An online gadget brand wants a small companion robot for the desks of students and home workers. It is a limbless robot with an animated face on a screen, and it turns its head from side to side to look at its user. It should react to a pat on the head and to a hand held in front of it, and pass on reminders from a phone by radio.

It sells on looks, so it must have a smooth, moulded-looking skin with no screw heads in view as it stands. Owners will lift it by the head, hold the head while it moves, and knock it off the desk. The brand's repair desk must be able to change the battery without soldering or cutting. It lives indoors, in household dust.

The shop price is about 3,500 rupees, which sets the cost limit below. The maker is a small consumer-products firm with assembly benches and a tool room for milling, turning, printing and laser cutting. Suppliers nearby do sheet metal, die casting, plastic and rubber moulding, pressing, die cutting, springs, circuit boards and catalogue parts.

| Target | Value |
|---|---|
| Volume | 5,000 a year |
| Works cost, without tooling | 1,800 rupees at most |
| Height | 105 mm at most |
| Circle swept while turning | 95 mm at most |
| Mass | 200 g at most |
| Lit picture | 30 × 15 mm or more |
| Head turn | 50° or more each way, at 100°/s or more |
| Running time | 7 h at a mean draw of 0.5 W |
| Charging | USB-C, plug bodies up to 12.35 × 6.5 mm, 0.5 A at most |
| Pat on the crown while turning | 10 N |
| Thumb on the face | 50 N |
| Hand leaning on the crown | 100 N |
| Fall from a desk | 0.75 m, still works |
| Slope without tipping | 10° |

The designer's answer:

**What must fit under the face**

I start with energy. Seven hours at 0.5 W is 3.5 Wh. A protected lithium-polymer pouch of 3.7 V and 1,000 mAh holds 3.7 Wh and measures 52.5 × 34.5 × 5.3 mm. It is the largest flat piece that I buy, and its best place is low down.

The draw also picks the display. A backlit colour panel burns its lamp all day and glows grey round the picture. An OLED lights only the eyes and mouth, so a smoked lens in front of it looks black everywhere else. The 1.54 inch module is listed at 0.1 W and lights 35 × 17.5 mm.

For the turn I want motor, reducer, driver and position sensor in one cheap part, which is a micro servo with metal gears. A geared stepper would need a driver and a home switch as well. A second servo for nodding loses on cost. It would also open up the clean gap under the head: at 1.5 mm, that gap closes after atan(1.5/31) = 2.8° of nod.

The servo is 28.4 mm tall without its spline. If it stands in the middle of the base, the cell no longer fits flat beside it. Even a block grown to the 95 mm circle, about 77 × 68 mm, leaves only 34 − 2 − 6.1 = 26 mm for the 34.5 mm cell. Stacked on the cell, it makes a base of about 39 mm. The head is deep enough to leave 20 mm between the plate that carries the display and the main board, so the servo goes there, shaft down. Its case turns with the head, and the base holds its horn still. The base then needs only 22.5 mm including feet, and the whole robot is 70 mm wide and 92 mm high.

**One neck for weight, wires and torque**

A 6806 ball bearing, with a 30 mm bore, is 7 mm thick, a third of the base, and it costs more than I can spend here. I use plain faces. A 30 mm collar under the head's floor carries an acetal retainer, whose 32.6 mm sleeve runs in a 32.9 mm bore in the deck. A 1 mm acetal washer, 42 mm across, carries the weight. The retainer's 39 mm flange sits 0.4 mm under the deck, so the base comes along when someone lifts the head.

Friction decides whether the servo copes. Pat and head together press with about 11 N at a mean radius of 18.9 mm. Dry, at a friction coefficient of 0.2, that asks 0.042 N·m, just over the servo's working 0.04. Greased, at about 0.1, it asks 0.021. So washer, sleeve and flange are greased. Speeding up is minor: a 0.1 kg head has about 7 × 10⁻⁵ kg·m², and reaching 120°/s in 0.1 s takes 0.0015 N·m.

Two jaws on a bridge under the deck hold one arm of the horn, 13 mm from the axis. The servo's 0.12 N·m stall becomes 9.2 N there, about 5 MPa at a jaw's root. I don't clamp the hub. With 1 mm free round the centre screw's head, the shaft can follow the neck and doesn't fight it as a second bearing.

The working range is ±60°. A lug in a groove stops the head at ±70°. The 21-tooth spline can leave the horn half a tooth askew, 8.6°, and the 10° margin covers that. At first start the controller feels for both stops by the servo's current and takes their middle as zero. It also cuts the servo when someone holds the head.

With so little travel, four wires through an arc slot inside the collar do the work of a slip ring at almost no cost. They are tied above and below with 58 mm between the ties, and the spare length hangs in a bow in front of the horn.

**A head that closes without screws**

The head shell snaps over four barbs on the floor's lip. Six ribs on its side walls stand on that lip, so front and rear walls stay free to bow over the barbs. I estimate 35 N to pull it off by hand, to be tested. A wire to the touch foil would tie shell and frame together, so a leaf spring on the main board presses on the foil instead.

Inside, one upright carrier holds the display in front and the main board behind. Sockets in the floor and forks under the crown hold its four corners. Its cheeks stand 0.3 mm behind the front wall, while the display glass is 1 mm away. A blow on the face therefore reaches the cheeks first. A foam frame fills the gap round the picture against dust.

**Pieces at 5,000 a year**

This volume pays for single-cavity moulds. Both shells, cover, floor, carrier and bridge are ABS, the retainer is acetal, and the sensor window is a polycarbonate that passes infrared. Walls are mostly 2 to 2.5 mm, with 2.5 mm round the lens. The shells' outsides lean in by 0.5° so that they release cleanly. Each shell needs two slides for its front and rear openings. The head shell also needs a lifter in its core, for two snap pockets inside its front wall. The floor's barbs need none, because the mould reaches their catches from below, past the floor's edge.

The flat pieces get no moulds. Washer and lens are laser cut; tape, gasket and pads are die cut. Servo, display, cell, connectors, switch, feet and all 22 screws are bought.

The power board hangs under the rear of the deck with USB-C socket, charger, lamps and switch. The main board carries the radio controller and a 5 V boost converter, since the servo wants 4.8 V or more. A small third board holds the infrared sensor behind the front window. Every lead ends in a plug.

**Building and opening it**

The carrier is loaded first, then screwed to the floor over the servo, and the shell is pressed on. The head goes onto the base and the retainer is screwed on from below. The power board follows. With the servo held at its middle and the head square, horn and bridge go on. The cell, taped into the cover, is connected last. The feet hide the cover's screws.

**Verdicts**

- Height: met, 92 mm.
- Swept circle: met, 2 × (√(25² + 21²) + 10) = 85 mm.
- Mass: met, an estimated 140 to 160 g.
- Picture: met, 35 × 17.5 mm.
- Turn: met on paper, ±60° at 120°/s.
- Pat while turning: to be tested. In the middle of the crown it asks about 0.02 of the servo's 0.04 N·m, as long as the grease stays. With the pat at a corner of the crown, 33 mm out, the washer's rim takes about 13.4 N and the flange 2.4 N: 0.1 × (13.4 × 21 + 2.4 × 19.5) = 33 N·mm, and the jaw's side force on the sleeve adds about 5. That leaves almost no margin, and speeding up takes another 1.5. A slicker washer or a stronger servo must win some back.
- Running time: to be tested. 3.7 Wh gives 7.4 h, and an aged cell falls short once it has lost just over 5%. I must ask the buyer whether the 7 h cover ageing, which takes a bigger cell.
- Charging: met. The plug relief is 13 × 7 mm and the charger limits itself to 0.5 A.
- Thumb on the face: to be tested. Taking a 20 mm strip of lens across the 19.6 mm opening and a 15 mm thumb, 50/4 × (19.6 − 7.5) = 151 N·mm gives about 31 MPa, and acrylic bears about 70. The wall and carrier behind it need the test.
- Leaning hand: to be tested. The six ribs bear on about 7 mm², so 14 MPa if they share evenly. From about 60 N I expect the floor's rim to land on the deck.
- Fall: to be tested, and the tightest point. I estimate 280 N and 47 MPa in the carrier, about what ABS bears in a blow. The carrier needs thicker cheeks or plate before its mould is cut.
- Slope: met. Even with the centre of mass as high as the face and 3 mm forward, atan(18/58) = 17°.
- Lifting by the head: met on paper. The base weighs about 0.6 N and the whole robot 1.6 N at most, against the snap's estimated 35 N.
- Holding the head as it moves: to be tested. A stall puts only 5 MPa on the jaw, but the servo's cut-off is unproven.
- No screws in view: met, though two small snap windows show at the back.
- Battery change: met, but the feet must be peeled off first.
- Sensing a pat and a hand, and the phone's radio link: to be tested.
- Volume: met with one mould for each moulded piece.
- Cost: not costed, so the 1,800 rupees are unproven. Quotes and assembly time must be added up before moulds are ordered. One servo, plain neck, loose wires and cut flat pieces all serve it.

I accept that the neck's 0.4 mm of float lets the head rock by about half a degree. Other weaknesses stay open. The neck has no dust seal, and needs one whose drag the servo can bear. A hand that twists the head drives the servo's gears backwards, which needs a life test. With a nearly empty cell and the head held, the 5 V rail may sag to about 3.8 V during a radio burst; whether the controller's 3.3 V then holds has to be measured.

design.py (build123d, millimetres) builds the pieces and their assembly, and ends with product, the parts list, where each made piece names the folder of its shop programs. Its other words: bodies: what moves as one, the first standing still; joins: how the copies of a body hold; joints: a tree, each at 0 in the pose drawn; holds_by: the pair that keeps a setting, or hand, or load; flexible: thin and springy; stops: copies that meet at the end of a range; cables: drawn only; order: each copy with the way it comes from, and how far; show: about six seconds of the product at work; in_place: wound, tied or threaded where it sits; carries: the load of its use; yearly: how many are made in a year; spec: the ratings, loads, sizes and flows of such a product; drives: what moves each axis. Part 1 of 2:

FILE: design.py
"""ToonFace desk companion: a head with an OLED face that pans on a low base."""

import math

from build123d import *


# Outside
WIDTH = 70
DEPTH = 62
HEIGHT = 92
CORNER_R = 10
CROWN_R = 9
EDGE_R = 3  # both edges beside the gap
HEAD_Z = 24
DECK_Z = 22.5
BEVEL_W, BEVEL_H = 3, 2.2
SEAM_Z = 4.2  # the cover meets the base shell just over the bevel
FOOT_D, FOOT_H = 12, 1.5
FOOT_X, FOOT_Y = 26, 21
FACE_Z = 58
LENS_W, LENS_H, LENS_R = 48, 28.5, 1
WINDOW_Z = 9.2
WINDOW_W, WINDOW_H, WINDOW_R = 9.5, 5, 0.7
RECESS_W, RECESS_H, RECESS_DEEP, RECESS_LAND = 15, 8, 1, 0.5  # four slopes run down to a narrow land round the window
DRAFT = 0.5  # the polished shells lean in by this angle

# Walls and bosses
WALL, RIB, ROOT_R = 2, 1.2, 0.5
CORE_DRAFT = 1  # inside the shells
PLAY = 0.1  # a side, between pieces that locate each other
CUT_PLAY = 0.2  # a side, round pieces that are cut from sheet or board
LEAD_IN = 0.3
BOSS_D, PILOT_D, PILOT_DEEP, CLEAR_D = 4.4, 1.6, 6, 2.3  # for 2 mm thread-forming screws
WELL_D, CUP_D, CUP_DEEP = 4.6, 7, 1  # a well takes a screw's head; the cup over it takes a boss's tip

# Face
LENS_T, TAPE_T = 1.2, 0.1
FACE_WALL = 2.5  # round the lens, so that its ledge fills
VIEW_W, VIEW_H = 36, 19  # round the active area of 35 x 17.5
GASKET_W, GASKET_H, GASKET_T = 42, 29, 1.5  # squeezed to 1 between glass and wall; its top edge has passed the opening before the squeeze begins
DISPLAY_Y = -24  # the back of the module
DISPLAY_W, DISPLAY_H, DISPLAY_T = 42.4, 38, 1.2
GLASS_W, GLASS_H, GLASS_T = 42, 27.2, 2  # 1.54 inch SSD1309 panel
ACTIVE_H, ACTIVE_TOP = 17.5, 2.1  # its pixels begin this far under its top edge
DRIVER_LEDGE, PANE_T = 5, 0.9  # along its lower edge the front pane runs on alone, with the driver behind it
DISPLAY_HOLES = (38, 33.6)
FOIL_W, FOIL_H, FOIL_T, FOIL_Y, FOIL_R = 36, 14, 0.1, -13.5, 1
FOIL_TAB_X, FOIL_TAB_Y = (-24, -14), (6, 12)  # the touch spring presses on this tab

# Touch spring
SPRING_W, SPRING_T, SPRING_R, SPRING_TIP = 3.2, 0.25, 1.5, 1.5
SPRING_KNEE, SPRING_CREST = 65, 50  # the two bends of its arm
SPRING_FREE = 7  # the knee is bent so much less than it sits: 1.5 of travel and 0.6 N at the crest
PIN_W, PIN_L, PIN_R, PIN_SLOT = 0.66, 1.6, 0.5, 1.5  # its foot is slit into two pins, which are soldered through the board
PIN_PITCH, PIN_HOLE = 2.54, 1

# Head frame
FLOOR_Z = 23
FLOOR_LIP, LIP_T = 3, 1.5
BARB_X, BARB_Z, BARB_W = 12, 26.2, 7  # two barbs on the front lip and two on the rear; the shell's walls bow over them
BARB, BARB_LAND, BARB_WINDOW_H = 0.7, 0.2, 5.2
BARB_LEAD, BARB_CATCH = 35, 50  # to the way of the shell, so that it goes on and comes off by hand
SHELL_SEAT, SHELL_RIB, SHELL_RIB_PITCH = 1.4, 1.4, 18  # six ribs in the shell stand on the lip
CAM_SHIFT, CAM_RISE, CAM_LAND = 0.6, 0.8, 3.8  # the shell goes on this far forward, clear of the gasket; the rear barbs draw it back just before it seats
SEAT_Z = 28.5  # the bosses under servo and carrier end here
CARRIER_Y = -13  # its rear face
CARRIER_W, CARRIER_TOP, CARRIER_GRIP = 51, 89.2, 6  # the floor's sockets and the crown's forks hold this much of each corner
CARRIER_FOOT_X, CARRIER_FOOT_Y, CARRIER_FOOT_W = 14, -9.8, 8.4
CARRIER_WINDOW, CARRIER_WINDOW_Z = (31, 23), 60.5
CARRIER_TIE_Z = 45
BUMPER_Y, BUMPER_Z = -27.9, (48, 62)  # the carrier's cheeks meet the front wall while the glass is still 0.7 off it
FORK_X, FORK_PITCH, FORK_L, FORK_H = 22.5, 3.4, 11, 6.5  # a pair of forks for each horn
SOUND_SLOTS, SOUND_PITCH, SOUND_W, SOUND_H = 7, 3.5, 1.5, 10  # in the back of the head

# Pan joint
# Both faces of the thrust washer, the retainer's sleeve and its flange are greased with 0.1 g of Molykote EM-30L, which is safe on ABS and acetal.
PAN, PAN_STOP = 60, 70  # the margin is more than the half tooth, 8.6 degrees, by which the horn may sit askew on its spline
COLLAR_D, COLLAR_BORE = 30, 26.4
SLEEVE_BORE, SLEEVE_D, BORE_D = 30.25, 32.6, 32.9
FLOAT = 0.4  # between the retainer's flange and the deck
FLANGE_D, FLANGE_T, FLANGE_SEAT = 39, 2, 1  # the screws' heads are sunk to this seat, and so pass over the horn and its jaws
WASHER_D, WASHER_BORE, WASHER_T = 42, 33.6, 1
NECK_SCREW_R, NECK_SCREW_ANGLES = 11.3, (90, 190, 350)  # they leave the front free for the harness
SLOT_R0, SLOT_R1, SLOT_ANGLE = 7.7, 13.1, 130  # the harness's arc slot
KEY_W, KEY_H, KEY_ANGLE = 2, 1.5, 45
STOP_R, STOP_W, STOP_DEEP = 24.5, 4.4, 2.1  # the groove in the deck
STOP_HALF, STOP_PLAY = 3, 0.5  # half the lug's angle; the room beside and under it
JAW_X, JAW_L = -13, 3  # two jaws hold one arm of the horn, as a push rod would, and leave its hub free to follow the neck bearing
HORN_PLAY, HORN_FLOAT, HUB_FLOAT = 0.15, 0.5, 1  # at each jaw; under the horn; round the centre screw's head
BRIDGE_X, BRIDGE_W = 23, 11
BRIDGE_TIE_X, BRIDGE_TIE_Y = 21, -11
HARNESS_BOW = (8, -16, 11)  # the harness's spare length hangs here, in front of the horn, so that it is still slack at both stops
TIE_TAB_W, TIE_TAB_STEP = 7, 2  # the tab is stepped up, so that the tie's head under it stays clear of the cell

# MG90S micro servo, measured from the face of its gear cap
SERVO_L, SERVO_W, SERVO_H, SERVO_OFFSET = 22.8, 12.2, 28.4, 5.5
CAP_D, CAP_H, LOBE_D, LOBE_X = 11.8, 5.7, 5.6, 6.2
TAB_L, TAB_T, TAB_DOWN, TAB_HOLES = 32, 2, 7.9, 28
SPLINE_D, SPLINE_L, SPLINE_TEETH = 4.8, 4, 21
HORN_L, HORN_T, HORN_HUB_D, HORN_HUB_H = 32, 1.5, 7, 5

# Base
COVER_CUP_Z = 10.5
COVER_LIP = 2
COVER_SCREWS = [(-24, -22.5), (24, -22.5), (-26, 22.5), (26, 22.5)]  # under the feet; they line up one way round only
GUIDE_Z = 4.4  # the sensor board's guides reach down into the gap in the cover's lip, and so keep a reversed cover out
CRUSH, CRUSH_R, CRUSH_TIP_R = 0.17, 0.55, 0.3  # a tapered rib in each guide; its root stands this far into the way of the board's edge
CELL_L, CELL_W, CELL_T = 52.5, 34.5, 5.3  # a 503450 pouch with its protection circuit and tape
CELL_PAD_L, CELL_PAD_W, CELL_PAD_T, CELL_PAD_R = 40, 26, 0.5, 2
GUARD_T = 0.2
BAY_L, BAY_W, BAY_H = 54.5, 36, 3
WINDOW_Y = -28.8  # the face of its flange
WINDOW_FLANGE = 1.2
USB_W, USB_H, USB_L = 8.94, 3.26, 6.8  # USB Type-C receptacle shell
USB_PLUG_W, USB_PLUG_H, USB_PLUG_R = 13, 7, 0.5  # room for the 12.35 x 6.5 body of a USB Type-C plug, even with square corners
LAMP_D, LAMP_H = 1.5, 0.5  # the holes for the charge lamps, and how far their light lies off the board
SWITCH_L, SWITCH_W, SWITCH_H, KNOB, KNOB_L, THROW = 8.6, 4.4, 4.7, 2, 4, 2
SWITCH_LUGS, SWITCH_LUG_HOLE = 8.2, 1.5
TIE_W, TIE_T, TIE_SPAN, TIE_HEAD, TIE_HEAD_H = 2.5, 0.9, 4.6, 4.4, 3.2
CELL_LOOP_X = -30.5  # the cell lead's spare length lies here, beside the bay

# Boards, and each socket's place on them as (x, y, angle) of the middle of its mouth, which faces -y at angle 0
BOARD_R, BOARD_HOLE = 1.5, 2.2
MAIN_W, MAIN_H, MAIN_T, MAIN_Y, MAIN_Z = 46, 38, 1.2, 7, 63
MAIN_SCREWS, MAIN_PEGS = [(20, 3.5), (-20, -16)], [(-20, 3.5), (20, -16)]
MAIN_NECK, MAIN_DISPLAY = (-MAIN_W / 2, FACE_Z - MAIN_Z, -90), (MAIN_W / 2 - 0.8, FACE_Z - MAIN_Z, 90)
MAIN_TOUCH, MAIN_SERVO = (20.2, 13), (12, -MAIN_H / 2, 0)
POWER_W, POWER_H, POWER_T, POWER_Y, POWER_Z = 43, 22, 1.6, 17.6, 16.5  # its sockets' pins are clipped to 1, under the retainer's flange
POWER_SCREWS = [(-18.3, 2.6), (18.3, 2.6)]
POWER_NECK, POWER_CELL, POWER_SENSOR = (-POWER_W / 2, -5.5, -90), (POWER_W / 2, -5.5, 90), (0, -5.2, 0)
POWER_USB, POWER_SWITCH = (9, POWER_H / 2 + 1.2, 180), (-12.5, POWER_H / 2 - 0.1, 180)  # a fingertip of 13 fits between plug and knob
POWER_LAMPS = [(-4.5, 9.1), (-1.2, 9.1)]
SENSOR_W, SENSOR_H, SENSOR_T = 18, 14, 1.2
SENSOR_SOCKET, DISPLAY_SOCKET = (0, 0.5, 180), (-3, 0, 90)  # each on the back

# JST connectors: pitch, width beyond the outer pins, length, height, wall, depth of the mouth, length of plug that stands out
PH = (2, 3.9, 7.6, 4.8, 0.5, 4.8, 2)
SH = (1, 3, 4.25, 2.9, 0.5, 3, 1.8)

# Sizes that follow from these
HEAD_H = HEIGHT - HEAD_Z
RIM_CUT = 0.3  # the head's rim ends this far up its round edge, in a land
BASE_H = DECK_Z - SEAM_Z
UNDER_DECK_Z = DECK_Z - WALL
COLLAR_Z = UNDER_DECK_Z - FLOAT
CAP_Z = SEAT_Z - TAB_DOWN
HORN_Z = CAP_Z - SPLINE_L - HORN_T
BRIDGE_Z = HORN_Z - HORN_FLOAT - WALL
GROOVE_HALF = PAN_STOP + STOP_HALF - math.degrees(STOP_PLAY / STOP_R)
DISPLAY_Z = FACE_Z + ACTIVE_H / 2 + ACTIVE_TOP - GLASS_H / 2  # the pixels, not the glass, are centred in the lens
CEILING_Z = HEIGHT - WALL
FLOOR_INSET = WALL + 1.5 * PLAY
BARB_Y = DEPTH / 2 - FLOOR_INSET - (BARB_Z - FLOOR_Z) * math.tan(math.radians(CORE_DRAFT))  # the lip's outer face, at the barb's root
BARB_RISE, BARB_NOSE = (BARB / math.tan(math.radians(angle)) for angle in (BARB_CATCH, BARB_LEAD))
SPRING_UPRIGHT = MAIN_H / 2 - MAIN_TOUCH[1] + 1  # from the pins to the knee, which clears the board's edge
SPRING_REACH = CEILING_Z - FOIL_T - MAIN_Z - MAIN_TOUCH[1]
SPRING_ARM = (SPRING_REACH - SPRING_UPRIGHT - SPRING_R - SPRING_T) / math.cos(math.radians(SPRING_KNEE))
CELL_Z = FOOT_H + WALL
SENSOR_Y = WINDOW_Y + WINDOW_FLANGE + SENSOR_T
SENSOR_Z = SEAM_Z + SENSOR_H / 2
USB_Z = POWER_Z - POWER_T - USB_H / 2
KNOB_Z = POWER_Z - POWER_T - SWITCH_H / 2
FEET = [(x, y) for x in (-FOOT_X, FOOT_X) for y in (-FOOT_Y, FOOT_Y)]
SERVO_SCREWS = [(SERVO_OFFSET + side * TAB_HOLES / 2, 0) for side in (-1, 1)]
CARRIER_SCREWS = [(side * CARRIER_FOOT_X, CARRIER_FOOT_Y) for side in (-1, 1)]
BRIDGE_SCREWS = [(side * BRIDGE_X, 0) for side in (-1, 1)]
NECK_SCREWS = [(NECK_SCREW_R * math.cos(math.radians(a)), NECK_SCREW_R * math.sin(math.radians(a))) for a in NECK_SCREW_ANGLES]
DISPLAY_SCREWS = [(x * DISPLAY_HOLES[0] / 2, y * DISPLAY_HOLES[1] / 2) for x in (-1, 1) for y in (-1, 1)]
DISPLAY_BOSSES = [(x, y + DISPLAY_Z - FACE_Z) for x, y in DISPLAY_SCREWS]
FOIL_OUTLINE = [(-FOIL_W / 2, -FOIL_H / 2), (FOIL_W / 2, -FOIL_H / 2), (FOIL_W / 2, FOIL_H / 2), (FOIL_TAB_X[1], FOIL_H / 2),
                (FOIL_TAB_X[1], FOIL_TAB_Y[1]), (FOIL_TAB_X[0], FOIL_TAB_Y[1]), (FOIL_TAB_X[0], FOIL_TAB_Y[0]), (-FOIL_W / 2, FOIL_TAB_Y[0])]
UP = (Align.CENTER, Align.CENTER, Align.MIN)
DOWN = (Align.CENTER, Align.CENTER, Align.MAX)


def lean(height):
    """How far a drafted wall moves in over that height."""
    return height * math.tan(math.radians(DRAFT))


def level(z):
    return Plane.XY.offset(z)


def front(y, z):
    """An upright plane that looks forward."""
    return Plane((0, y, z), x_dir=(1, 0, 0), z_dir=(0, -1, 0))


def rear(y, z):
    """An upright plane that looks backward."""
    return Plane((0, y, z), x_dir=(-1, 0, 0), z_dir=(0, 1, 0))


def at(spots, z):
    return Locations([(x, y, z) for x, y in spots])


# The head's front face, in the head shell's coordinates
FACE_PLANE = front(lean(FACE_Z - HEAD_Z + RIM_CUT) - DEPTH / 2, FACE_Z - HEAD_Z).rotated((-DRAFT, 0, 0))


def drafted_block(inset, height, top_r, draft=DRAFT):
    """The plan of head and base, drawn in by inset and raised with draft to a round top edge."""
    with BuildPart() as block:
        with BuildSketch():
            RectangleRounded(WIDTH - 2 * inset, DEPTH - 2 * inset, CORNER_R - inset)
        extrude(amount=height, taper=draft)
        fillet(block.edges().group_by(Axis.Z)[-1], top_r)
    return block.part


def post(tip_d, root_d, length):
    """A cone from its tip at z = 0 up to its root, which runs out in a radius."""
    with BuildPart() as cone:
        with BuildSketch(Plane.XZ):
            with BuildLine():
                start, end = (root_d / 2, length - ROOT_R), (root_d / 2 + ROOT_R, length)
                Polyline(end, (0, length), (0, 0), (tip_d / 2, 0), start)
                RadiusArc(start, end, ROOT_R)
            make_face()
        revolve(axis=Axis.Z)
    return cone.part


def boss(length, way, d=BOSS_D):
    """A drafted boss whose tip is at the current locations and whose root lies along way (1 up, -1 down)."""
    add(post(d, d + 2 * lean(length), length), rotation=(0 if way > 0 else 180, 0, 0))


def pilot(depth, way):
    """A screw's pilot hole with its lead-in, from the current locations along way."""
    r = PILOT_D / 2 + lean(PILOT_D)
    with BuildPart() as pin:
        with BuildSketch(Plane.XZ):
            Polygon((0, 0), (r + LEAD_IN, 0), (r - lean(LEAD_IN), LEAD_IN), (r - lean(depth), depth), (0, depth), align=None)
        revolve(axis=Axis.Z)
    add(pin.part, rotation=(0 if way > 0 else 180, 0, 0), mode=Mode.SUBTRACT)


def screw_tower(foot_d, height):
    """A hollow tower: a screw goes up its well into a boss, whose tip sits in the cup on top. Gives the outside and the hollow."""
    with BuildPart() as outside:
        with Locations((0, 0, height + CUP_DEEP)):
            add(post(CUP_D, foot_d, height + CUP_DEEP - WALL), rotation=(180, 0, 0))
    with BuildPart() as hollow:
        Cone(foot_d / 2 - RIB, WELL_D / 2, height - WALL, align=UP)
        Cylinder(CLEAR_D / 2, height, align=UP)
        with Locations((0, 0, height)):
            Cone(BOSS_D / 2 + 1.5 * PLAY, BOSS_D / 2 + 2.5 * PLAY, CUP_DEEP, align=UP)
    return outside.part, hollow.part


def harness_slot():
    """The arc slot in front of the axis, through which the neck harness passes."""
    reach = 2 * SLOT_R1
    with BuildSketch() as slot:
        Circle(SLOT_R1)
        Circle(SLOT_R0, mode=Mode.SUBTRACT)
        side = reach * math.tan(math.radians(SLOT_ANGLE / 2))
        Polygon((0, 0), (-side, -reach), (side, -reach), align=None, mode=Mode.INTERSECT)
        fillet(slot.vertices(), 1.5)
    return slot.sketch


def stop_arc(half_angle, width):
    with BuildSketch() as arc:
        with BuildLine(mode=Mode.PRIVATE) as path:
            CenterArc((0, 0), STOP_R, 270 - half_angle, 2 * half_angle)
        SlotArc(path.edges()[0], width)
    return arc.sketch


def gear_cap(play):
    """The outline of the servo's gear cap."""
    with BuildSketch() as cap:
        Circle(CAP_D / 2 + play)
        with Locations((LOBE_X, 0)):
            Circle(LOBE_D / 2 + play)
    return cap.sketch


def horn_outline(grow):
    with BuildSketch() as arms:
        half, hub, tip = HORN_L / 2 + grow, HORN_HUB_D / 2 + 0.1 + grow, 2 + grow
        Polygon((-half, -tip), (0, -hub), (half, -tip), (half, tip), (0, hub), (-half, tip), align=None)
        fillet([v for v in arms.vertices() if abs(v.X) > 1], 1.5 + grow)
    return arms.sketch


def spline_outline():
    with BuildSketch() as teeth:
        steps = range(2 * SPLINE_TEETH)
        Polygon(*[Vector(SPLINE_D / 2 - 0.2 * (k % 2), 0).rotate(Axis.Z, k * 180 / SPLINE_TEETH) for k in steps], align=None)
    return teeth.sketch


def lens_seat():
    with BuildSketch() as seat:
        RectangleRounded(LENS_W + 2 * CUT_PLAY, LENS_H + 2 * CUT_PLAY, LENS_R + CUT_PLAY)
    return seat.sketch


def face_opening():
    """The lens seat and the opening behind it, in the head shell's coordinates."""
    with BuildPart() as opening:
        extrude(FACE_PLANE * lens_seat(), amount=-LENS_T - TAPE_T, taper=2)
        with BuildSketch(FACE_PLANE):
            RectangleRounded(VIEW_W + 0.6, VIEW_H + 0.6, LENS_R)
        extrude(amount=-WALL - 1, taper=2)
    return opening.part


def sound_slots():
    """The buzzer's grille, in the head shell's coordinates"""
    with BuildPart() as slots:
        with BuildSketch(rear(DEPTH / 2, MAIN_Z - HEAD_Z)):
            with GridLocations(SOUND_PITCH, 0, SOUND_SLOTS, 1):
                SlotOverall(SOUND_H, SOUND_W, rotation=90)
        extrude(amount=-WALL - 1, taper=2)
    return slots.part


def at_barbs(profile):
    """A profile, given as (y, z) for the rear, drawn out across each of the four barbs."""
    with BuildPart() as prisms:
        with BuildSketch(Plane.YZ.offset(-BARB_X), Plane.YZ.offset(BARB_X)):
            Polygon(*profile, align=None)
            mirror(about=Plane.YZ)
        extrude(amount=BARB_W / 2, both=True)
    return prisms.part


def barb_ways(top=0):
    """The room under each barb, through which the mould reaches its catch, in the head floor's coordinates"""
    root = BARB_Z - FLOOR_Z
    return at_barbs([(BARB_Y - lean(root), 0), (BARB_Y + 2, 0), (BARB_Y + 2, root + top), (BARB_Y, root + top)])


def barb_openings(y, height):
    """The outlines of the shell's openings for two barbs, in the head shell's coordinates."""
    sill = BARB_Z - HEAD_Z + (FLOOR_INSET - WALL) * BARB_RISE / BARB
    with BuildSketch(rear(y, sill + height / 2)) as outlines:
        with GridLocations(2 * BARB_X, 0, 2, 1):
            RectangleRounded(BARB_W + 1, height, 0.3)
    return outlines.sketch


def barb_seats():
    """Two blind pockets in the front wall and, in line with them, two windows in the rear wall"""
    with BuildPart() as seats:
        extrude(barb_openings(-BARB_Y - BARB - CUT_PLAY, BARB_RISE + BARB_LAND + BARB_NOSE), amount=WALL)
        extrude(barb_openings(DEPTH / 2, BARB_WINDOW_H), amount=-WALL - 1)
    return seats.part


def head_room(grow=0):
    """The hollow of the head shell, without its ribs."""
    with BuildPart() as room:
        with Locations((0, 0, -RIM_CUT)):
            add(drafted_block(WALL - grow, HEAD_H - WALL + RIM_CUT + grow, CROWN_R - WALL - 0.5 + grow, CORE_DRAFT))
        # The thicker wall round the lens begins in a ramp and runs out under the crown
        with BuildSketch(Plane(FACE_PLANE.origin, x_dir=FACE_PLANE.y_dir, z_dir=(-1, 0, 0))):
            start = -LENS_H / 2 - WALL
            Polygon((start - 8, 0), (start - 8, WALL - 0.3 - grow), (start, FACE_WALL - grow), (start + 42, FACE_WALL - grow), (start + 42, 0), align=None)
        extrude(amount=(WIDTH - CORNER_R) / 2, both=True, mode=Mode.SUBTRACT)
    return room.part


def make_head_shell():
    seat, tip = FLOOR_Z + WALL + FLOOR_LIP - HEAD_Z, CARRIER_TOP - HEAD_Z
    mouth, ceiling, drop = CEILING_Z - FORK_H - HEAD_Z, CEILING_Z - HEAD_Z, HEAD_H - seat
    with BuildPart() as ribs:  # three on each side wall, which leaves front and rear free to bow
        with BuildSketch(-level(HEAD_H)):
            with GridLocations(WIDTH - 2 * WALL, SHELL_RIB_PITCH, 2, 3):
                Rectangle(2 * (SHELL_SEAT + lean(drop)), SHELL_RIB + 2 * lean(drop))
        extrude(amount=drop, taper=DRAFT)
    with BuildPart() as forks:  # they hold the top of the carrier; their mouths are flared
        with BuildSketch(level(ceiling + 0.5)):
            with Locations((0, CARRIER_Y - WALL / 2)), GridLocations(2 * FORK_X, 0, 2, 1), GridLocations(FORK_PITCH, 0, 2, 1):
                Rectangle(RIB + 0.2, FORK_L)
        extrude(amount=-FORK_H - 0.5, taper=DRAFT)
        with BuildSketch(Plane.YZ):
            fore, aft, ramp = CARRIER_Y - WALL - PLAY, CARRIER_Y + PLAY, tip - LEAD_IN - CAM_LAND
            Polygon((fore - 1, mouth), (aft + (ramp - mouth) * CAM_SHIFT / CAM_RISE, mouth), (aft, ramp), (aft - lean(4), ceiling),
                    (fore + lean(4), ceiling), (fore, ramp), align=None)
        extrude(amount=WIDTH / 2, both=True, mode=Mode.SUBTRACT)
    with BuildPart() as shell:
        with Locations((0, 0, -RIM_CUT)):
            add(drafted_block(0, HEAD_H + RIM_CUT, CROWN_R))
        fillet(shell.edges().group_by(Axis.Z)[0], EDGE_R)
        split(bisect_by=Plane.XY, keep=Keep.TOP)
        add(head_room() - ribs.part - forks.part, mode=Mode.SUBTRACT)
        add(barb_seats(), mode=Mode.SUBTRACT)
        add(face_opening(), mode=Mode.SUBTRACT)
        add(sound_slots(), mode=Mode.SUBTRACT)
    return shell.part


def make_face_lens():
    with BuildPart() as lens:
        with BuildSketch():
            RectangleRounded(LENS_W, LENS_H, LENS_R)
        extrude(amount=LENS_T)
    return lens.part


def make_lens_tape():
    """Black double-sided tape, which also masks all but the display's active area."""
    with BuildPart() as tape:
        with BuildSketch():
            RectangleRounded(LENS_W, LENS_H, LENS_R)
            RectangleRounded(VIEW_W, VIEW_H, LENS_R, mode=Mode.SUBTRACT)
        extrude(amount=TAPE_T)
    return tape.part


def make_display_gasket():
    """Soft foam with a slick skin, stuck on the display's glass and over its top edge. It keeps dust out, and pushes on the wall with only 1 N."""
    with BuildPart() as gasket:
        with BuildSketch():
            RectangleRounded(GASKET_W, GASKET_H, LENS_R)
            RectangleRounded(VIEW_W, VIEW_H, LENS_R, mode=Mode.SUBTRACT)
        extrude(amount=GASKET_T)
    return gasket.part


def make_touch_electrode():
    with BuildPart() as foil:
        with BuildSketch() as outline:
            Polygon(*FOIL_OUTLINE, align=None)
            fillet(outline.vertices(), FOIL_R)
        extrude(amount=FOIL_T)
    return foil.part


def make_touch_spring():
    """Its pins stand at the origin and point along +z into the board; its upright runs along +x."""
    knee, crest = SPRING_R + SPRING_T / 2, SPRING_KNEE + SPRING_CREST
    with BuildPart() as spring:
        with BuildSketch(Plane.XZ):
            with BuildLine():
                pin = Line((-SPRING_T / 2, SPRING_T + PIN_R + PIN_L), (-SPRING_T / 2, SPRING_T + PIN_R))
                heel = JernArc(pin @ 1, pin % 1, PIN_R + SPRING_T / 2, 90)
                upright = Line(heel @ 1, (SPRING_UPRIGHT, SPRING_T / 2))
                bend = JernArc(upright @ 1, upright % 1, knee, SPRING_KNEE)
                arm = PolarLine(bend @ 1, SPRING_ARM, SPRING_KNEE)
                bow = JernArc(arm @ 1, arm % 1, knee, SPRING_CREST)
                PolarLine(bow @ 1, SPRING_TIP, crest)
            trace(line_width=SPRING_T)
        extrude(amount=SPRING_W / 2, both=True)
        with BuildSketch():  # the slot between the pins runs out past their bend
            RectangleRounded(2 * PIN_SLOT, PIN_PITCH - PIN_W, 0.2)
        extrude(amount=SPRING_T + PIN_R + PIN_L, mode=Mode.SUBTRACT)
    return spring.part


def make_head_floor():
    seat, collar = SEAT_Z - FLOOR_Z, FLOOR_Z - COLLAR_Z
    long, deep = WIDTH - 2 * FLOOR_INSET, DEPTH - 2 * FLOOR_INSET
    root, nose = BARB_Z - FLOOR_Z, BARB_Z - FLOOR_Z + BARB_RISE + BARB_LAND
    top, back = nose + BARB_NOSE * (BARB + CAM_SHIFT) / BARB, deep / 2 - LIP_T
    with BuildPart() as floor:
        with BuildSketch():
            RectangleRounded(long, deep, CORNER_R - FLOOR_INSET)
        extrude(amount=WALL + FLOOR_LIP, taper=CORE_DRAFT)
        chamfer(floor.edges().group_by(Axis.Z)[0], 0.5)
        chamfer(floor.edges().group_by(Axis.Z)[-1], LEAD_IN)
        with BuildSketch(level(WALL + FLOOR_LIP)):  # a lip stays all round
            RectangleRounded(long - 2 * LIP_T, deep - 2 * LIP_T, CORNER_R - FLOOR_INSET - LIP_T)
        extrude(amount=-FLOOR_LIP, taper=DRAFT, mode=Mode.SUBTRACT)
        # Four barbs hold the shell; each one's lead-in runs on over the lip
        add(barb_ways(), mode=Mode.SUBTRACT)
        add(at_barbs([(back - lean(WALL + FLOOR_LIP - root), root), (BARB_Y, root), (BARB_Y + BARB, root + BARB_RISE), (BARB_Y + BARB, nose),
                      (BARB_Y - CAM_SHIFT, top), (back + lean(top - WALL - FLOOR_LIP), top)]))
        # Collar, with the retainer's bosses and keyway, and the stop lug
        Cylinder(COLLAR_D / 2, collar, align=DOWN)
        chamfer(floor.edges().group_by(Axis.Z)[0], LEAD_IN)
        Cone(COLLAR_BORE / 2 + 0.1, COLLAR_BORE / 2, collar, align=DOWN, mode=Mode.SUBTRACT)
        with at(NECK_SCREWS, -collar):
            Cone(BOSS_D / 2, BOSS_D / 2 + 0.05, collar, align=UP)
        with Locations((0, 0, -collar)), PolarLocations(COLLAR_D / 2, 1, KEY_ANGLE):
            Box(6, KEY_W + 2 * PLAY, KEY_H + 2 * PLAY, align=UP, mode=Mode.SUBTRACT)
        with at(NECK_SCREWS, -collar):
            pilot(collar + WALL, 1)
        extrude(stop_arc(STOP_HALF, STOP_W - 2 * STOP_PLAY), amount=DECK_Z - STOP_DEEP + STOP_PLAY - FLOOR_Z, dir=(0, 0, 1))
        # Seats of servo and carrier
        with at(SERVO_SCREWS + CARRIER_SCREWS, seat):
            boss(seat - WALL, -1)
            pilot(seat - 1, -1)
        with BuildSketch(level(WALL)):
            with Locations((0, CARRIER_Y - WALL / 2)):
                Rectangle(CARRIER_W + 2 * (PLAY + RIB), WALL + 2 * (PLAY + RIB))
                Rectangle(CARRIER_W + 2 * PLAY, WALL + 2 * PLAY, mode=Mode.SUBTRACT)
                Rectangle(CARRIER_W - 2 * CARRIER_GRIP, 10, mode=Mode.SUBTRACT)
        extrude(amount=FLOOR_LIP)
        with BuildSketch(level(WALL + FLOOR_LIP)):  # the sockets' lead-in
            with Locations((0, CARRIER_Y - WALL / 2)):
                Rectangle(CARRIER_W + 2 * (PLAY + LEAD_IN), WALL + 2 * (PLAY + LEAD_IN))
        extrude(amount=-2 * LEAD_IN, taper=30, mode=Mode.SUBTRACT)
        # Openings for the gear cap and the harness
        extrude(gear_cap(PLAY), amount=WALL + 1, mode=Mode.SUBTRACT)
        extrude(harness_slot(), amount=WALL, taper=DRAFT, mode=Mode.SUBTRACT)
    return floor.part


def make_carrier():
    """Holds the display in front (-z) and the main board behind (+z), and is itself held at all four corners.
    The origin is on its rear face, level with the face's centre."""
    bottom, top = FLOOR_Z + WALL + 0.3 - FACE_Z, CARRIER_TOP - FACE_Z
    nose, tail = DISPLAY_Y - CARRIER_Y, MAIN_Y - CARRIER_Y
    screws, pegs = ([(x, y + MAIN_Z - FACE_Z) for x, y in spots] for spots in (MAIN_SCREWS, MAIN_PEGS))
    foot, reach = SEAT_Z - FACE_Z, CARRIER_FOOT_Y - CARRIER_Y
    with BuildPart() as cheeks:  # they stiffen the plate and are its bumpers against the front wall
        low, high, cheek = foot, CEILING_Z - FORK_H - FACE_Z, RIB + 0.2
        with BuildSketch(level(-WALL)):
            with Locations((0, (low + high) / 2)), GridLocations(CARRIER_W - cheek, 0, 2, 1):
                Rectangle(cheek, high - low)
        extrude(amount=BUMPER_Y - CARRIER_Y + WALL, taper=DRAFT)
        with BuildSketch(Plane.YZ):
            Polygon((low, -WALL), (low + 1, -2 * WALL), *[(z - FACE_Z, BUMPER_Y - CARRIER_Y) for z in BUMPER_Z], (high - 1, -2 * WALL), (high, -WALL), align=None)
        extrude(amount=CARRIER_W, both=True, mode=Mode.INTERSECT)
    with BuildPart() as carrier:
        with BuildSketch():
            with Locations((0, (bottom + top) / 2)):
                Rectangle(CARRIER_W, top - bottom)
            with Locations((0, top)):  # two horns stay, for the forks under the crown
                RectangleRounded(CARRIER_W - 2 * CARRIER_GRIP, 24, 6, mode=Mode.SUBTRACT)
            with Locations((0, CARRIER_WINDOW_Z - FACE_Z)):  # the display's lead passes here
                RectangleRounded(*CARRIER_WINDOW, 3, mode=Mode.SUBTRACT)
            with Locations((0, CARRIER_TIE_Z - FACE_Z)), GridLocations(TIE_SPAN + TIE_T, 0, 2, 1):
                Rectangle(TIE_T + 0.4, TIE_W + 0.5, mode=Mode.SUBTRACT)
        extrude(amount=-WALL, dir=(0, 0, 1))
        chamfer(carrier.edges().filter_by(Axis.X).group_by(Axis.Y)[-1], LEAD_IN)
        add(cheeks.part)
        # Display bosses, cored from behind
        with at(DISPLAY_BOSSES, nose):
            boss(-nose - WALL, 1)
            pilot(PILOT_DEEP, 1)
        with at(DISPLAY_BOSSES, 0):
            Cone(1.05, 1.15, -nose - PILOT_DEEP, align=DOWN, mode=Mode.SUBTRACT)
        # Two board posts take screws and are cored from the front
        with at(screws, tail):
            boss(tail, -1)
            pilot(PILOT_DEEP, -1)
        with at(screws, -WALL):
            Cone(1.35, 1.05, tail + WALL - PILOT_DEEP, align=UP, mode=Mode.SUBTRACT)
        # Two are ribbed and end in pegs
        with at(pegs, tail):
            boss(tail, -1, 2.4)
        for turn in (0, 90):
            with BuildSketch():
                with Locations(pegs):
                    Rectangle(5, RIB + 0.2, rotation=turn)
            extrude(amount=tail, taper=DRAFT)
        with at(pegs, tail):
            Cylinder(BOARD_HOLE / 2 - PLAY, MAIN_T + 1, align=UP)
        chamfer(carrier.edges().group_by(Axis.Z)[-1], LEAD_IN)
        # Feet, each with an open slot for its screw and a gusset
        with BuildSketch():
            with Locations([(x, foot + WALL / 2) for x, _ in CARRIER_SCREWS]):
                Rectangle(CARRIER_FOOT_W, WALL)
        extrude(amount=reach + 3, taper=DRAFT)
        with BuildSketch(Plane.XZ.offset(-foot)):
            with Locations([(x, reach + 3) for x, _ in CARRIER_SCREWS]):
                SlotCenterToCenter(6, CLEAR_D, rotation=90)
        extrude(amount=-WALL, mode=Mode.SUBTRACT)
        for side in (-1, 1):
            with BuildSketch(Plane.YZ.offset(side * (CARRIER_FOOT_X - 3.4))):
                Polygon((foot + 1, 0), (foot + 9, 0), (foot + 1, reach + 2.5), align=None)
            extrude(amount=RIB / 2, both=True)
    return carrier.part


def make_thrust_washer():
    with BuildPart() as washer:
        with BuildSketch():
            Circle(WASHER_D / 2)
            Circle(WASHER_BORE / 2, mode=Mode.SUBTRACT)
        extrude(amount=WASHER_T)
    return washer.part


def make_neck_retainer():
    """Its sleeve fits over the collar and runs in the deck's bore; its flange keeps the head on."""
    with BuildPart() as retainer:
        with BuildSketch():
            Circle(SLEEVE_D / 2)
            Circle(SLEEVE_BORE / 2, mode=Mode.SUBTRACT)
        extrude(amount=FLOOR_Z - COLLAR_Z - 0.3)
        chamfer(retainer.faces().sort_by(Axis.Z)[-1].outer_wire().edges(), LEAD_IN)
        with PolarLocations(COLLAR_BORE / 2, 1, KEY_ANGLE):
            Box((COLLAR_D - COLLAR_BORE) / 2 + 0.5, KEY_W, KEY_H, align=(Align.MIN, Align.CENTER, Align.MIN))
        with BuildSketch():
            Circle(FLANGE_D / 2)
            Circle(HORN_HUB_D / 2 + 2, mode=Mode.SUBTRACT)
            add(harness_slot(), mode=Mode.SUBTRACT)
            with Locations(NECK_SCREWS):
                Circle(CLEAR_D / 2, mode=Mode.SUBTRACT)
        extrude(amount=-FLANGE_T)
        with at(NECK_SCREWS, -FLANGE_SEAT):
            Cylinder(BOSS_D / 2 - PLAY, FLANGE_T, align=DOWN, mode=Mode.SUBTRACT)
        fillet([edge for edge in retainer.edges().filter_by(GeomType.CIRCLE).filter_by_position(Axis.Z, -0.01, 0.01)
                if math.isclose(edge.radius, SLEEVE_D / 2)], ROOT_R)
    return retainer.part


def front_openings():
    """The front recess and the hole for the sensor window, in the base shell's coordinates."""
    z = WINDOW_Z - SEAM_Z
    with BuildPart() as opening:
        with BuildSketch(front(-DEPTH / 2, z)):
            RectangleRounded(RECESS_W, RECESS_H, WINDOW_R)
        with BuildSketch(front(RECESS_DEEP - DEPTH / 2, z)):
            RectangleRounded(WINDOW_W + 2 * RECESS_LAND, WINDOW_H + 2 * RECESS_LAND, WINDOW_R)
        loft()
        with BuildSketch(front(-DEPTH / 2, z)):
            RectangleRounded(WINDOW_W + 2 * PLAY, WINDOW_H + 2 * PLAY, WINDOW_R + PLAY)
        extrude(amount=-WALL - 0.4)
    return opening.part


def rear_openings():
    """The USB port with its plug relief, the lamps' holes and the switch's slot, in the base shell's coordinates"""
    with BuildPart() as opening:
        with BuildSketch(rear(DEPTH / 2, USB_Z - SEAM_Z)):
            with Locations((POWER_USB[0], 0)):
                RectangleRounded(USB_PLUG_W, USB_PLUG_H, USB_PLUG_R)
        extrude(amount=-1.15)
        with BuildSketch(rear(DEPTH / 2, -SEAM_Z)):
            with Locations((POWER_USB[0], USB_Z)):
                SlotOverall(USB_W + 0.6, USB_H + 0.6)
            with Locations((POWER_SWITCH[0], KNOB_Z)):
                RectangleRounded(KNOB + THROW + 1.2, KNOB + 0.8, 0.4)
            with Locations([(x, POWER_Z - POWER_T - LAMP_H) for x, _ in POWER_LAMPS]):
                Circle(LAMP_D / 2)
        extrude(amount=-WALL - 0.4)
    return opening.part


def make_base_shell():
    under = UNDER_DECK_Z - SEAM_Z
    board_screws = [(-x, y + POWER_Y) for x, y in POWER_SCREWS]
    guide = RIB + 0.2  # at its root
    with BuildPart() as shell:
        add(drafted_block(0, BASE_H, EDGE_R))
        add(drafted_block(WALL, under, EDGE_R - WALL, CORE_DRAFT), mode=Mode.SUBTRACT)
        # Bosses for the cover, the bridge and the power board
        with BuildSketch(level(under + 0.5)):
            for x, y in COVER_SCREWS:
                with Locations((math.copysign((abs(x) + WIDTH / 2 - 1.5) / 2, x), y)):
                    Rectangle(WIDTH / 2 - 1.5 - abs(x), RIB)
        extrude(amount=COVER_CUP_Z + 2 * CUP_DEEP - UNDER_DECK_Z - 0.5, taper=DRAFT)
        for spots, z in ((COVER_SCREWS, COVER_CUP_Z), (BRIDGE_SCREWS, BRIDGE_Z + WALL), (board_screws, POWER_Z)):
            with at(spots, z - SEAM_Z):
                boss(UNDER_DECK_Z - z, 1)
                pilot(max(UNDER_DECK_Z - z, 4.9), 1)
        # Side guides, back lips and top stop of the sensor board
        for size, spots, end in (
                ((guide, 4.4), [(side * ((SENSOR_W + guide) / 2 + CUT_PLAY), SENSOR_Y + PLAY + guide - 2.2) for side in (-1, 1)], GUIDE_Z),
                ((2.4, guide), [(side * SENSOR_W / 2, SENSOR_Y + PLAY + guide / 2) for side in (-1, 1)], GUIDE_Z),
                ((RIB, 4), [(0, SENSOR_Y - SENSOR_T)], SEAM_Z + SENSOR_H + 2 * CUT_PLAY)):
            with BuildSketch(level(under + 0.5)):
                with Locations(spots):
                    Rectangle(*size)
            extrude(amount=end - UNDER_DECK_Z - 0.5, taper=DRAFT)
        # Crush ribs keep the board, and with it the window, in place while the cover is off
        with Locations((0, SENSOR_Y - SENSOR_T / 2, under + 0.5)), GridLocations(SENSOR_W + 2 * (CRUSH_R - CRUSH), 0, 2, 1):
            Cone(CRUSH_TIP_R, CRUSH_R, SENSOR_H, align=DOWN)
        # Stop groove, over a pad that keeps the wall even
        extrude(level(under) * stop_arc(GROOVE_HALF, STOP_W + 2 * RIB), amount=-1.5, dir=(0, 0, 1))
        extrude(level(BASE_H) * stop_arc(GROOVE_HALF, STOP_W), amount=-STOP_DEEP, dir=(0, 0, 1), mode=Mode.SUBTRACT)
        # Neck bore and the thrust washer's seat
        with Locations((0, 0, BASE_H)):
            CounterBoreHole(BORE_D / 2, WASHER_D / 2 + CUT_PLAY, WASHER_T - (FLOOR_Z - DECK_Z), WALL)
        with Locations((0, 0, under)):
            Cone(BORE_D / 2 + LEAD_IN, BORE_D / 2, LEAD_IN, align=UP, mode=Mode.SUBTRACT)
        add(front_openings(), mode=Mode.SUBTRACT)
        add(rear_openings(), mode=Mode.SUBTRACT)
    return shell.part


def make_hub_bridge():
    """Keeps the servo's horn from turning, between two jaws under the deck, and holds the lower end of the neck harness."""
    side, end = -BRIDGE_W / 2, BRIDGE_TIE_Y - TIE_SPAN - TIE_T
    with BuildPart() as bridge:
        with BuildSketch():
            SlotOverall(2 * BRIDGE_X + CUP_D + 1, BRIDGE_W)
            Circle(2 + HUB_FLOAT, mode=Mode.SUBTRACT)  # round the centre screw's head
            with Locations(BRIDGE_SCREWS):
                Circle(CLEAR_D / 2, mode=Mode.SUBTRACT)
        extrude(amount=WALL)
        with BuildSketch(level(WALL)):  # jaws
            add(horn_outline(HORN_PLAY + WALL))
            add(horn_outline(HORN_PLAY), mode=Mode.SUBTRACT)
            with Locations((JAW_X, 0)):
                Rectangle(JAW_L, BRIDGE_W, mode=Mode.INTERSECT)
        extrude(amount=HORN_FLOAT + HORN_T + LEAD_IN, dir=(0, 0, 1))
        chamfer(bridge.edges().group_by(Axis.Z)[-1], LEAD_IN)
        with BuildSketch(Plane.YZ.offset(BRIDGE_TIE_X)):  # the tie's tab
            Polygon((side + 2.5, 0), (side, 0), (side - 1.5, TIE_TAB_STEP), (end, TIE_TAB_STEP), (end, TIE_TAB_STEP + WALL),
                    (side - 0.5, TIE_TAB_STEP + WALL), (side + 1, WALL), (side + 2.5, WALL), align=None)
        extrude(amount=TIE_TAB_W / 2, both=True)
        with Locations((BRIDGE_TIE_X, BRIDGE_TIE_Y, TIE_TAB_STEP)), GridLocations(0, TIE_SPAN + TIE_T, 1, 2):
            Box(TIE_W + 0.5, TIE_T + 0.4, WALL, align=UP, mode=Mode.SUBTRACT)
        with BuildSketch(level(WALL)):  # cups for the deck's bosses
            with Locations(BRIDGE_SCREWS):
                Circle(CUP_D / 2)
        extrude(amount=CUP_DEEP)
        with at(BRIDGE_SCREWS, WALL):
            Cone(BOSS_D / 2 + 1.5 * PLAY, BOSS_D / 2 + 2.5 * PLAY, CUP_DEEP, align=UP, mode=Mode.SUBTRACT)
    return bridge.part


def make_sensor_window():
    proud, back, rim = 1.3, 0.4, 0.45
    with BuildPart() as window:
        with BuildSketch(level(-back)):
            RectangleRounded(WINDOW_W, WINDOW_H, WINDOW_R)
        extrude(amount=proud + back)
        with BuildSketch(level(proud)):
            RectangleRounded(WINDOW_W - 2 * rim, WINDOW_H - 2 * rim, WINDOW_R - rim)
        extrude(amount=-0.15, mode=Mode.SUBTRACT)
        with BuildSketch():  # two ears, between which the sensor slides up
            RectangleRounded(WINDOW_W + 3, WINDOW_H + 2, WINDOW_R)
            Rectangle(4.4, 10, mode=Mode.SUBTRACT)
        extrude(amount=-WINDOW_FLANGE)
    return window.part


def make_bottom_cover():
    rim, inset = SEAM_Z - FOOT_H, WALL + 1.5 * PLAY
    tower, well = screw_tower(CUP_D + 0.2, COVER_CUP_Z - FOOT_H)
    with BuildPart() as cover:
        with BuildSketch():
            RectangleRounded(WIDTH, DEPTH, CORNER_R)
        extrude(amount=rim)
        underside = cover.faces().sort_by(Axis.Z)[0]
        chamfer(underside.edges(), BEVEL_W, BEVEL_H, reference=underside)
        fillet(cover.edges().filter_by_position(Axis.Z, BEVEL_H - 0.01, BEVEL_H + 0.01), 0.8)
        fillet(cover.edges().group_by(Axis.Z)[0], 1.5)
        # Locating lip, open for the sensor board's guides
        with BuildSketch(level(rim)):
            RectangleRounded(WIDTH - 2 * inset, DEPTH - 2 * inset, CORNER_R - inset)
        extrude(amount=COVER_LIP, taper=2 * DRAFT)
        chamfer(cover.edges().group_by(Axis.Z)[-1], LEAD_IN)
        with BuildSketch(level(WALL)):
            RectangleRounded(WIDTH - 2 * (inset + RIB), DEPTH - 2 * (inset + RIB), CORNER_R - inset - RIB)
        extrude(amount=rim + COVER_LIP, mode=Mode.SUBTRACT)
        fillet(cover.edges().filter_by_position(Axis.Z, WALL - 0.01, WALL + 0.01), ROOT_R)
        with Locations((0, -DEPTH / 2, rim)):
            Box(SENSOR_W + 5, 10, COVER_LIP, align=UP, mode=Mode.SUBTRACT)
        # Ledge and back stop of the sensor board
        with Locations((0, SENSOR_Y - SENSOR_T, WALL)):
            Box(10, 2 * (SENSOR_T + PLAY), rim - WALL, align=UP)
        with Locations((0, SENSOR_Y + PLAY + RIB / 2, WALL)):
            Box(10, RIB, 2, align=UP)
        # Cell bay, with a seat for the pad
        with BuildSketch(level(WALL)):
            RectangleRounded(CELL_PAD_L + 1, CELL_PAD_W + 1, CELL_PAD_R)
        extrude(amount=-CELL_PAD_T, mode=Mode.SUBTRACT)
        with BuildSketch(level(WALL)):
            with GridLocations(0, BAY_W + RIB, 1, 2):
                Rectangle(36, RIB)
            with GridLocations(BAY_L + RIB, 0, 2, 1):
                Rectangle(RIB, 10)
        extrude(amount=BAY_H, taper=2 * DRAFT)
        # Screw wells under the feet
        with at(COVER_SCREWS, 0):
            add(tower)
            add(well, mode=Mode.SUBTRACT)
    return cover.part


def make_cell_pad():
    """Foam tape with a peelable adhesive, so that the cell can be changed."""
    with BuildPart() as pad:
        with BuildSketch():
            RectangleRounded(CELL_PAD_L, CELL_PAD_W, CELL_PAD_R)
        extrude(amount=CELL_PAD_T)
    return pad.part


def make_cell_guard():
    """Self-adhesive sheet between the pouch and the sockets and screws over it."""
    with BuildPart() as guard:
        with BuildSketch():
            RectangleRounded(CELL_L, CELL_W, CELL_PAD_R)
        extrude(amount=GUARD_T)
    return guard.part


def bare_board(width, height, thickness, holes):
    with BuildPart() as board:
        with BuildSketch():
            RectangleRounded(width, height, BOARD_R)
            if holes:
                with Locations(holes):
                    Circle(BOARD_HOLE / 2, mode=Mode.SUBTRACT)
        extrude(amount=thickness)
    return board.part


def make_main_board():
    with BuildPart() as board:
        add(bare_board(MAIN_W, MAIN_H, MAIN_T, MAIN_SCREWS + MAIN_PEGS))
        with Locations(MAIN_TOUCH), GridLocations(PIN_PITCH, 0, 2, 1):
            Hole(PIN_HOLE / 2)
    return board.part


def make_power_board():
    with BuildPart() as board:
        add(bare_board(POWER_W, POWER_H, POWER_T, POWER_SCREWS))
        with Locations((POWER_SWITCH[0], POWER_SWITCH[1] - SWITCH_W / 2)), GridLocations(SWITCH_LUGS, 0, 2, 1):
            Hole(SWITCH_LUG_HOLE / 2)
    return board.part


def make_sensor_board():
    return bare_board(SENSOR_W, SENSOR_H, SENSOR_T, [])


# Bought pieces


def make_servo_case():
    with BuildPart() as case:
        extrude(gear_cap(0), amount=-CAP_H, dir=(0, 0, 1))
        with BuildSketch(level(-CAP_H)):
            with Locations((SERVO_OFFSET, 0)):
                RectangleRounded(SERVO_L, SERVO_W, 1)
        extrude(amount=CAP_H - SERVO_H)
        with BuildSketch(level(-TAB_DOWN)):
            with Locations((SERVO_OFFSET, 0)):
                RectangleRounded(TAB_L, SERVO_W, 1)
                with GridLocations(TAB_L, 0, 2, 1):
                    Rectangle(4, 1, mode=Mode.SUBTRACT)
            with Locations(SERVO_SCREWS):
                Circle(1.1, mode=Mode.SUBTRACT)
        extrude(amount=-TAB_T)
        Cylinder(SPLINE_D / 2 + 0.05, SPLINE_L, align=DOWN, mode=Mode.SUBTRACT)
    return case.part


def make_servo_output():
    with BuildPart() as output:
        Cylinder(SPLINE_D / 2, SPLINE_L, align=DOWN)
        extrude(spline_outline(), amount=SPLINE_L, dir=(0, 0, 1))
        with Locations((0, 0, SPLINE_L)):
            Hole(1, 5)
    return output.part


def make_servo_horn():
    with BuildPart() as horn:
        extrude(horn_outline(0), amount=HORN_T, dir=(0, 0, 1))
        Cylinder(HORN_HUB_D / 2, HORN_HUB_H, align=UP)
        extrude(level(HORN_T) * spline_outline(), amount=HORN_HUB_H, dir=(0, 0, 1), mode=Mode.SUBTRACT)
        Hole(1.1)
        with GridLocations(20, 0, 2, 1), GridLocations(2, 0, 5, 1):
            Hole(0.5)
    return horn.part


def make_display():
    with BuildPart() as display:
        with BuildSketch():
            RectangleRounded(DISPLAY_W, DISPLAY_H, 1)
            with Locations(DISPLAY_SCREWS):
                Circle(BOARD_HOLE / 2, mode=Mode.SUBTRACT)
        extrude(amount=DISPLAY_T)
        with Locations((0, 0, DISPLAY_T)):
            Box(GLASS_W, GLASS_H, GLASS_T, align=UP)
        with Locations((0, (DRIVER_LEDGE - GLASS_H) / 2, DISPLAY_T)):
            Box(GLASS_W, DRIVER_LEDGE, GLASS_T - PANE_T, align=UP, mode=Mode.SUBTRACT)
        with Locations((0, -DISPLAY_H / 2, DISPLAY_T)):  # flex tail
            Box(13, (DISPLAY_H - GLASS_H) / 2 + DRIVER_LEDGE, GLASS_T - PANE_T, align=(Align.CENTER, Align.MIN, Align.MIN))
    return display.part


def make_cell():
    with BuildPart() as cell:
        Box(CELL_L, CELL_W, CELL_T, align=UP)
        fillet(cell.edges().filter_by(Axis.X), 1.5)
        with Locations((2 - CELL_L / 2, 0, CELL_T)):  # terrace of the protection circuit
            Box(4, CELL_W, 1, align=DOWN, mode=Mode.SUBTRACT)
    return cell.part


def make_socket(series, ways):
    pitch, ends, length, height, wall, mouth, _ = series
    width = pitch * (ways - 1) + ends
    with BuildPart() as socket:
        Box(width, length, height, align=(Align.CENTER, Align.MIN, Align.MIN))
        with BuildSketch(front(0, height / 2)):
            Rectangle(width - 2 * wall, height - 2 * wall)
            with Locations((0, (height - wall) / 2)):  # keyway
                Rectangle(pitch, wall)
        extrude(amount=-mouth, mode=Mode.SUBTRACT)
    return socket.part


def make_plug(series, ways):
    """Drawn in its socket's coordinates."""
    pitch, ends, _, height, wall, mouth, tail = series
    width = pitch * (ways - 1) + ends
    with BuildPart() as plug:
        with BuildSketch(front(mouth, height / 2)):
            Rectangle(width - 2 * wall + 0.03, height - 2 * wall)  # its friction lock
            with Locations((0, (height - wall) / 2)):  # key
                Rectangle(pitch, wall)
        extrude(amount=mouth + tail)
        with BuildSketch(front(-tail, height / 2)):  # grip
            Rectangle(width, height - 2 * wall)
        extrude(amount=-0.8)
    return plug.part


def make_usb_socket():
    with BuildPart() as socket:
        with BuildSketch(front(0, USB_H / 2)):
            RectangleRounded(USB_W, USB_H, 1.3)
        extrude(amount=-USB_L)
        with BuildSketch(front(0, USB_H / 2)):  # USB Type-C mouth and tongue
            SlotOverall(8.34, 2.56)
        extrude(amount=-6.2, mode=Mode.SUBTRACT)
        with BuildSketch(front(6.2, USB_H / 2)):
            Rectangle(6.69, 0.7)
        extrude(amount=4.45)
    return socket.part

def make_switch_body():
    with BuildPart() as body:
        Box(SWITCH_L, SWITCH_W, SWITCH_H, align=(Align.CENTER, Align.MIN, Align.MIN))
        with BuildSketch(front(0, SWITCH_H / 2)):
            Rectangle(KNOB + THROW, KNOB + PLAY)
        extrude(amount=-1, mode=Mode.SUBTRACT)
        with BuildSketch(front(0.5, SWITCH_H / 2)):
            Rectangle(KNOB + THROW + 3, KNOB + 1)
        extrude(amount=-2, mode=Mode.SUBTRACT)
        with Locations((0, SWITCH_W / 2)), GridLocations(SWITCH_LUGS, 0, 2, 1):
            Box(0.4, 1.2, 2.8, align=DOWN)
    return body.part


def make_switch_knob():
    """Drawn in the body's coordinates, at mid travel."""
    with BuildPart() as knob:
        with BuildSketch(front(0.5, SWITCH_H / 2)):
            Rectangle(KNOB, KNOB)
        extrude(amount=KNOB_L + 0.5)
        chamfer(knob.faces().sort_by(Axis.Y)[0].edges(), 0.2)
        with BuildSketch(front(0.5, SWITCH_H / 2)):
            Rectangle(KNOB + 3, KNOB + 1)
        extrude(amount=-2)
    return knob.part


def make_proximity_sensor():
    """Emitter and receiver lie in two cavities of a black housing, with a divider between."""
    with BuildPart() as sensor:
        Box(2.55, 2.05, 0.6, align=UP)
        with Locations((0, 0, 0.6)), GridLocations(1.3, 0, 2, 1):
            Hole(0.4, 0.2)
    return sensor.part


def make_cable_tie():
    """As drawn tight round a bar, which lies from z = -WALL to 0, and the wires on it. Its head lies beside the wires, on the open side."""
    wires = 1
    with BuildPart() as tie:
        with BuildSketch(front(-TIE_W / 2, (wires - WALL) / 2)):
            RectangleRounded(TIE_SPAN + 2 * TIE_T, WALL + wires + 2 * TIE_T, 1.2)
            Rectangle(TIE_SPAN, WALL + wires, mode=Mode.SUBTRACT)
        extrude(amount=-TIE_W)
        with Locations(((TIE_SPAN + TIE_HEAD) / 2, 0, 0)):
            Box(TIE_HEAD, TIE_HEAD, TIE_HEAD_H, align=UP)
    return tie.part


def make_foot():
    with BuildPart() as foot:
        Cylinder(FOOT_D / 2, FOOT_H, align=DOWN)
        fillet(foot.edges().group_by(Axis.Z)[0], 1.4)
    return foot.part


def pan_head_screw(d, length, head_d, head_h, point):
    with BuildPart() as screw:
        with BuildSketch(Plane.XZ):
            Polygon((0, -length), (d * (0.1 if point > d / 2 else 0.38), -length), (d / 2, point - length), (d / 2, 0), (head_d / 2, 0),
                    (head_d / 2, 0.55 * head_h), (head_d / 3, head_h), (0, head_h), align=None)
        revolve(axis=Axis.Z)
        with BuildSketch(level(head_h)):
            Rectangle(d, d / 4)
            Rectangle(d / 4, d)
        extrude(amount=-head_h / 2, mode=Mode.SUBTRACT)
    return screw.part


def make_tapping_screw():
    return pan_head_screw(2, 6, 3.8, 1.66, 1.6)


def make_centre_screw():
    return pan_head_screw(2, 5, 4, 1.6, 0.24)


# Places
FLIP = Rot(180, 0, 0)
FACE = Pos(0, 0, HEAD_Z) * FACE_PLANE.location * Pos(0, 0, -LENS_T)
DISPLAY = front(DISPLAY_Y, DISPLAY_Z).location
CARRIER = rear(CARRIER_Y, FACE_Z).location
MAIN = rear(MAIN_Y, MAIN_Z).location
POWER = Pos(0, POWER_Y, POWER_Z) * Rot(0, 180, 0)
SENSOR = front(SENSOR_Y, SENSOR_Z).location
SERVO = Pos(0, 0, CAP_Z) * FLIP
MAIN_TOP, POWER_TOP = MAIN * Pos(0, 0, MAIN_T), POWER * Pos(0, 0, POWER_T)


def on(face, spot):
    return face * Pos(spot[0], spot[1]) * Rot(0, 0, spot[2])


NECK_PORTS = [on(MAIN_TOP, MAIN_NECK), on(POWER_TOP, POWER_NECK)]
SERVO_PORT, CELL_PORT = on(MAIN_TOP, MAIN_SERVO), on(POWER_TOP, POWER_CELL)
DISPLAY_PORTS = [on(MAIN_TOP, MAIN_DISPLAY), on(DISPLAY * Rot(0, 180, 0), DISPLAY_SOCKET)]
SENSOR_PORTS = [on(POWER_TOP, POWER_SENSOR), on(SENSOR * Rot(0, 180, 0), SENSOR_SOCKET)]
SPRING = MAIN_TOP * Pos(*MAIN_TOUCH, SPRING_T) * Rot(0, 0, 90) * FLIP
SWITCH = on(POWER_TOP, POWER_SWITCH)


def plug_end(port, series):
    """Where the wires leave a plug."""
    return tuple((port * Pos(0, -series[6], series[3] / 2)).position)


def lead(d, colours, *stations):
    """Wires side by side. A station is (body, middle, direction, step from one wire to the next)."""
    steps = [k - (len(colours) - 1) / 2 for k in range(len(colours))]
    return [{"d": d, "finish": f"{colour} plastic",
             "through": [[body, list(Vector(middle) + Vector(step) * k), list(way)] for body, middle, way, step in stations]}
            for k, colour in zip(steps, colours)]


if __name__ == "__main__":
    screw, foot, tie = make_tapping_screw(), make_foot(), make_cable_tie()
    ph4, ph3, sh4 = make_socket(PH, 4), make_socket(PH, 3), make_socket(SH, 4)
    ph4_plug, ph3_plug, sh4_plug = make_plug(PH, 4), make_plug(PH, 3), make_plug(SH, 4)
    assembly = Compound(children=[
        Pos(0, 0, SEAM_Z) * make_base_shell(),  # Base shell-1
        Pos(0, 0, FOOT_H) * make_bottom_cover(),  # Bottom cover-1
        *[Pos(x, y, FOOT_H) * foot for x, y in FEET],  # Foot
        front(WINDOW_Y, WINDOW_Z).location * make_sensor_window(),  # Sensor window-1
        SENSOR * make_sensor_board(),  # Sensor board-1
        SENSOR * Pos(0, WINDOW_Z - SENSOR_Z, SENSOR_T) * make_proximity_sensor(),  # Proximity sensor-1
        POWER * make_power_board(),  # Power board-1
        on(POWER_TOP, POWER_USB) * make_usb_socket(),  # USB socket-1
        SWITCH * make_switch_body(),  # Switch body-1
        SWITCH * Pos(-THROW / 2, 0, 0) * make_switch_knob(),  # Switch knob-1
        Pos(0, 0, CELL_Z - CELL_PAD_T) * make_cell_pad(),  # Cell pad-1
        Pos(0, 0, CELL_Z + CELL_T) * make_cell_guard(),  # Cell guard-1
        Pos(0, 0, CELL_Z) * make_cell(),  # Cell-1
        Pos(0, 0, BRIDGE_Z) * make_hub_bridge(),  # Hub bridge-1
        Pos(0, 0, HORN_Z) * make_servo_horn(),  # Servo horn-1
        Pos(0, 0, FLOOR_Z - WASHER_T) * make_thrust_washer(),  # Thrust washer-1
        Pos(0, 0, COLLAR_Z) * make_neck_retainer(),  # Neck retainer-1
        Pos(0, 0, FLOOR_Z) * make_head_floor(),  # Head floor-1
        SERVO * make_servo_case(),  # Servo case-1
        SERVO * make_servo_output(),  # Servo output-1
        CARRIER * make_carrier(),  # Carrier-1
        DISPLAY * make_display(),  # Display-1
        MAIN * make_main_board(),  # Main board-1
        Pos(0, 0, HEAD_Z) * make_head_shell(),  # Head shell-1
        Pos(0, FOIL_Y, CEILING_Z - FOIL_T) * make_touch_electrode(),  # Touch electrode-1
        SPRING * make_touch_spring(),  # Touch spring-1
        FACE * make_face_lens(),  # Face lens-1
        FACE * Pos(0, 0, -TAPE_T) * make_lens_tape(),  # Lens tape-1
        DISPLAY * Pos(0, FACE_Z - DISPLAY_Z, DISPLAY_T + GLASS_T) * make_display_gasket(),  # Display gasket-1
        *[port * ph4 for port in NECK_PORTS],  # Neck socket
        *[port * ph4_plug for port in NECK_PORTS],  # Neck plug
        *[port * ph3 for port in (SERVO_PORT, CELL_PORT)],  # Power socket
        *[port * ph3_plug for port in (SERVO_PORT, CELL_PORT)],  # Power plug
        *[port * sh4 for port in DISPLAY_PORTS + SENSOR_PORTS],  # Data socket
        *[port * sh4_plug for port in DISPLAY_PORTS + SENSOR_PORTS],  # Data plug
        CARRIER * Pos(0, CARRIER_TIE_Z - FACE_Z, 0) * tie,  # Cable tie-1
        Pos(BRIDGE_TIE_X, BRIDGE_TIE_Y, BRIDGE_Z + TIE_TAB_STEP) * FLIP * Rot(0, 0, 90) * tie,  # Cable tie-2
        *[Pos(x, y, SEAT_Z + TAB_T) * screw for x, y in SERVO_SCREWS],  # Screw
        *[DISPLAY * Pos(x, y, DISPLAY_T) * screw for x, y in DISPLAY_SCREWS],  # Screw
        *[MAIN_TOP * Pos(x, y) * screw for x, y in MAIN_SCREWS],  # Screw
        *[Pos(x, y, SEAT_Z + WALL) * screw for x, y in CARRIER_SCREWS],  # Screw
        *[Pos(x, y, COLLAR_Z - FLANGE_SEAT) * FLIP * screw for x, y in NECK_SCREWS],  # Screw
        *[POWER_TOP * Pos(x, y) * screw for x, y in POWER_SCREWS],  # Screw
        *[Pos(x, y, BRIDGE_Z) * FLIP * screw for x, y in BRIDGE_SCREWS],  # Screw
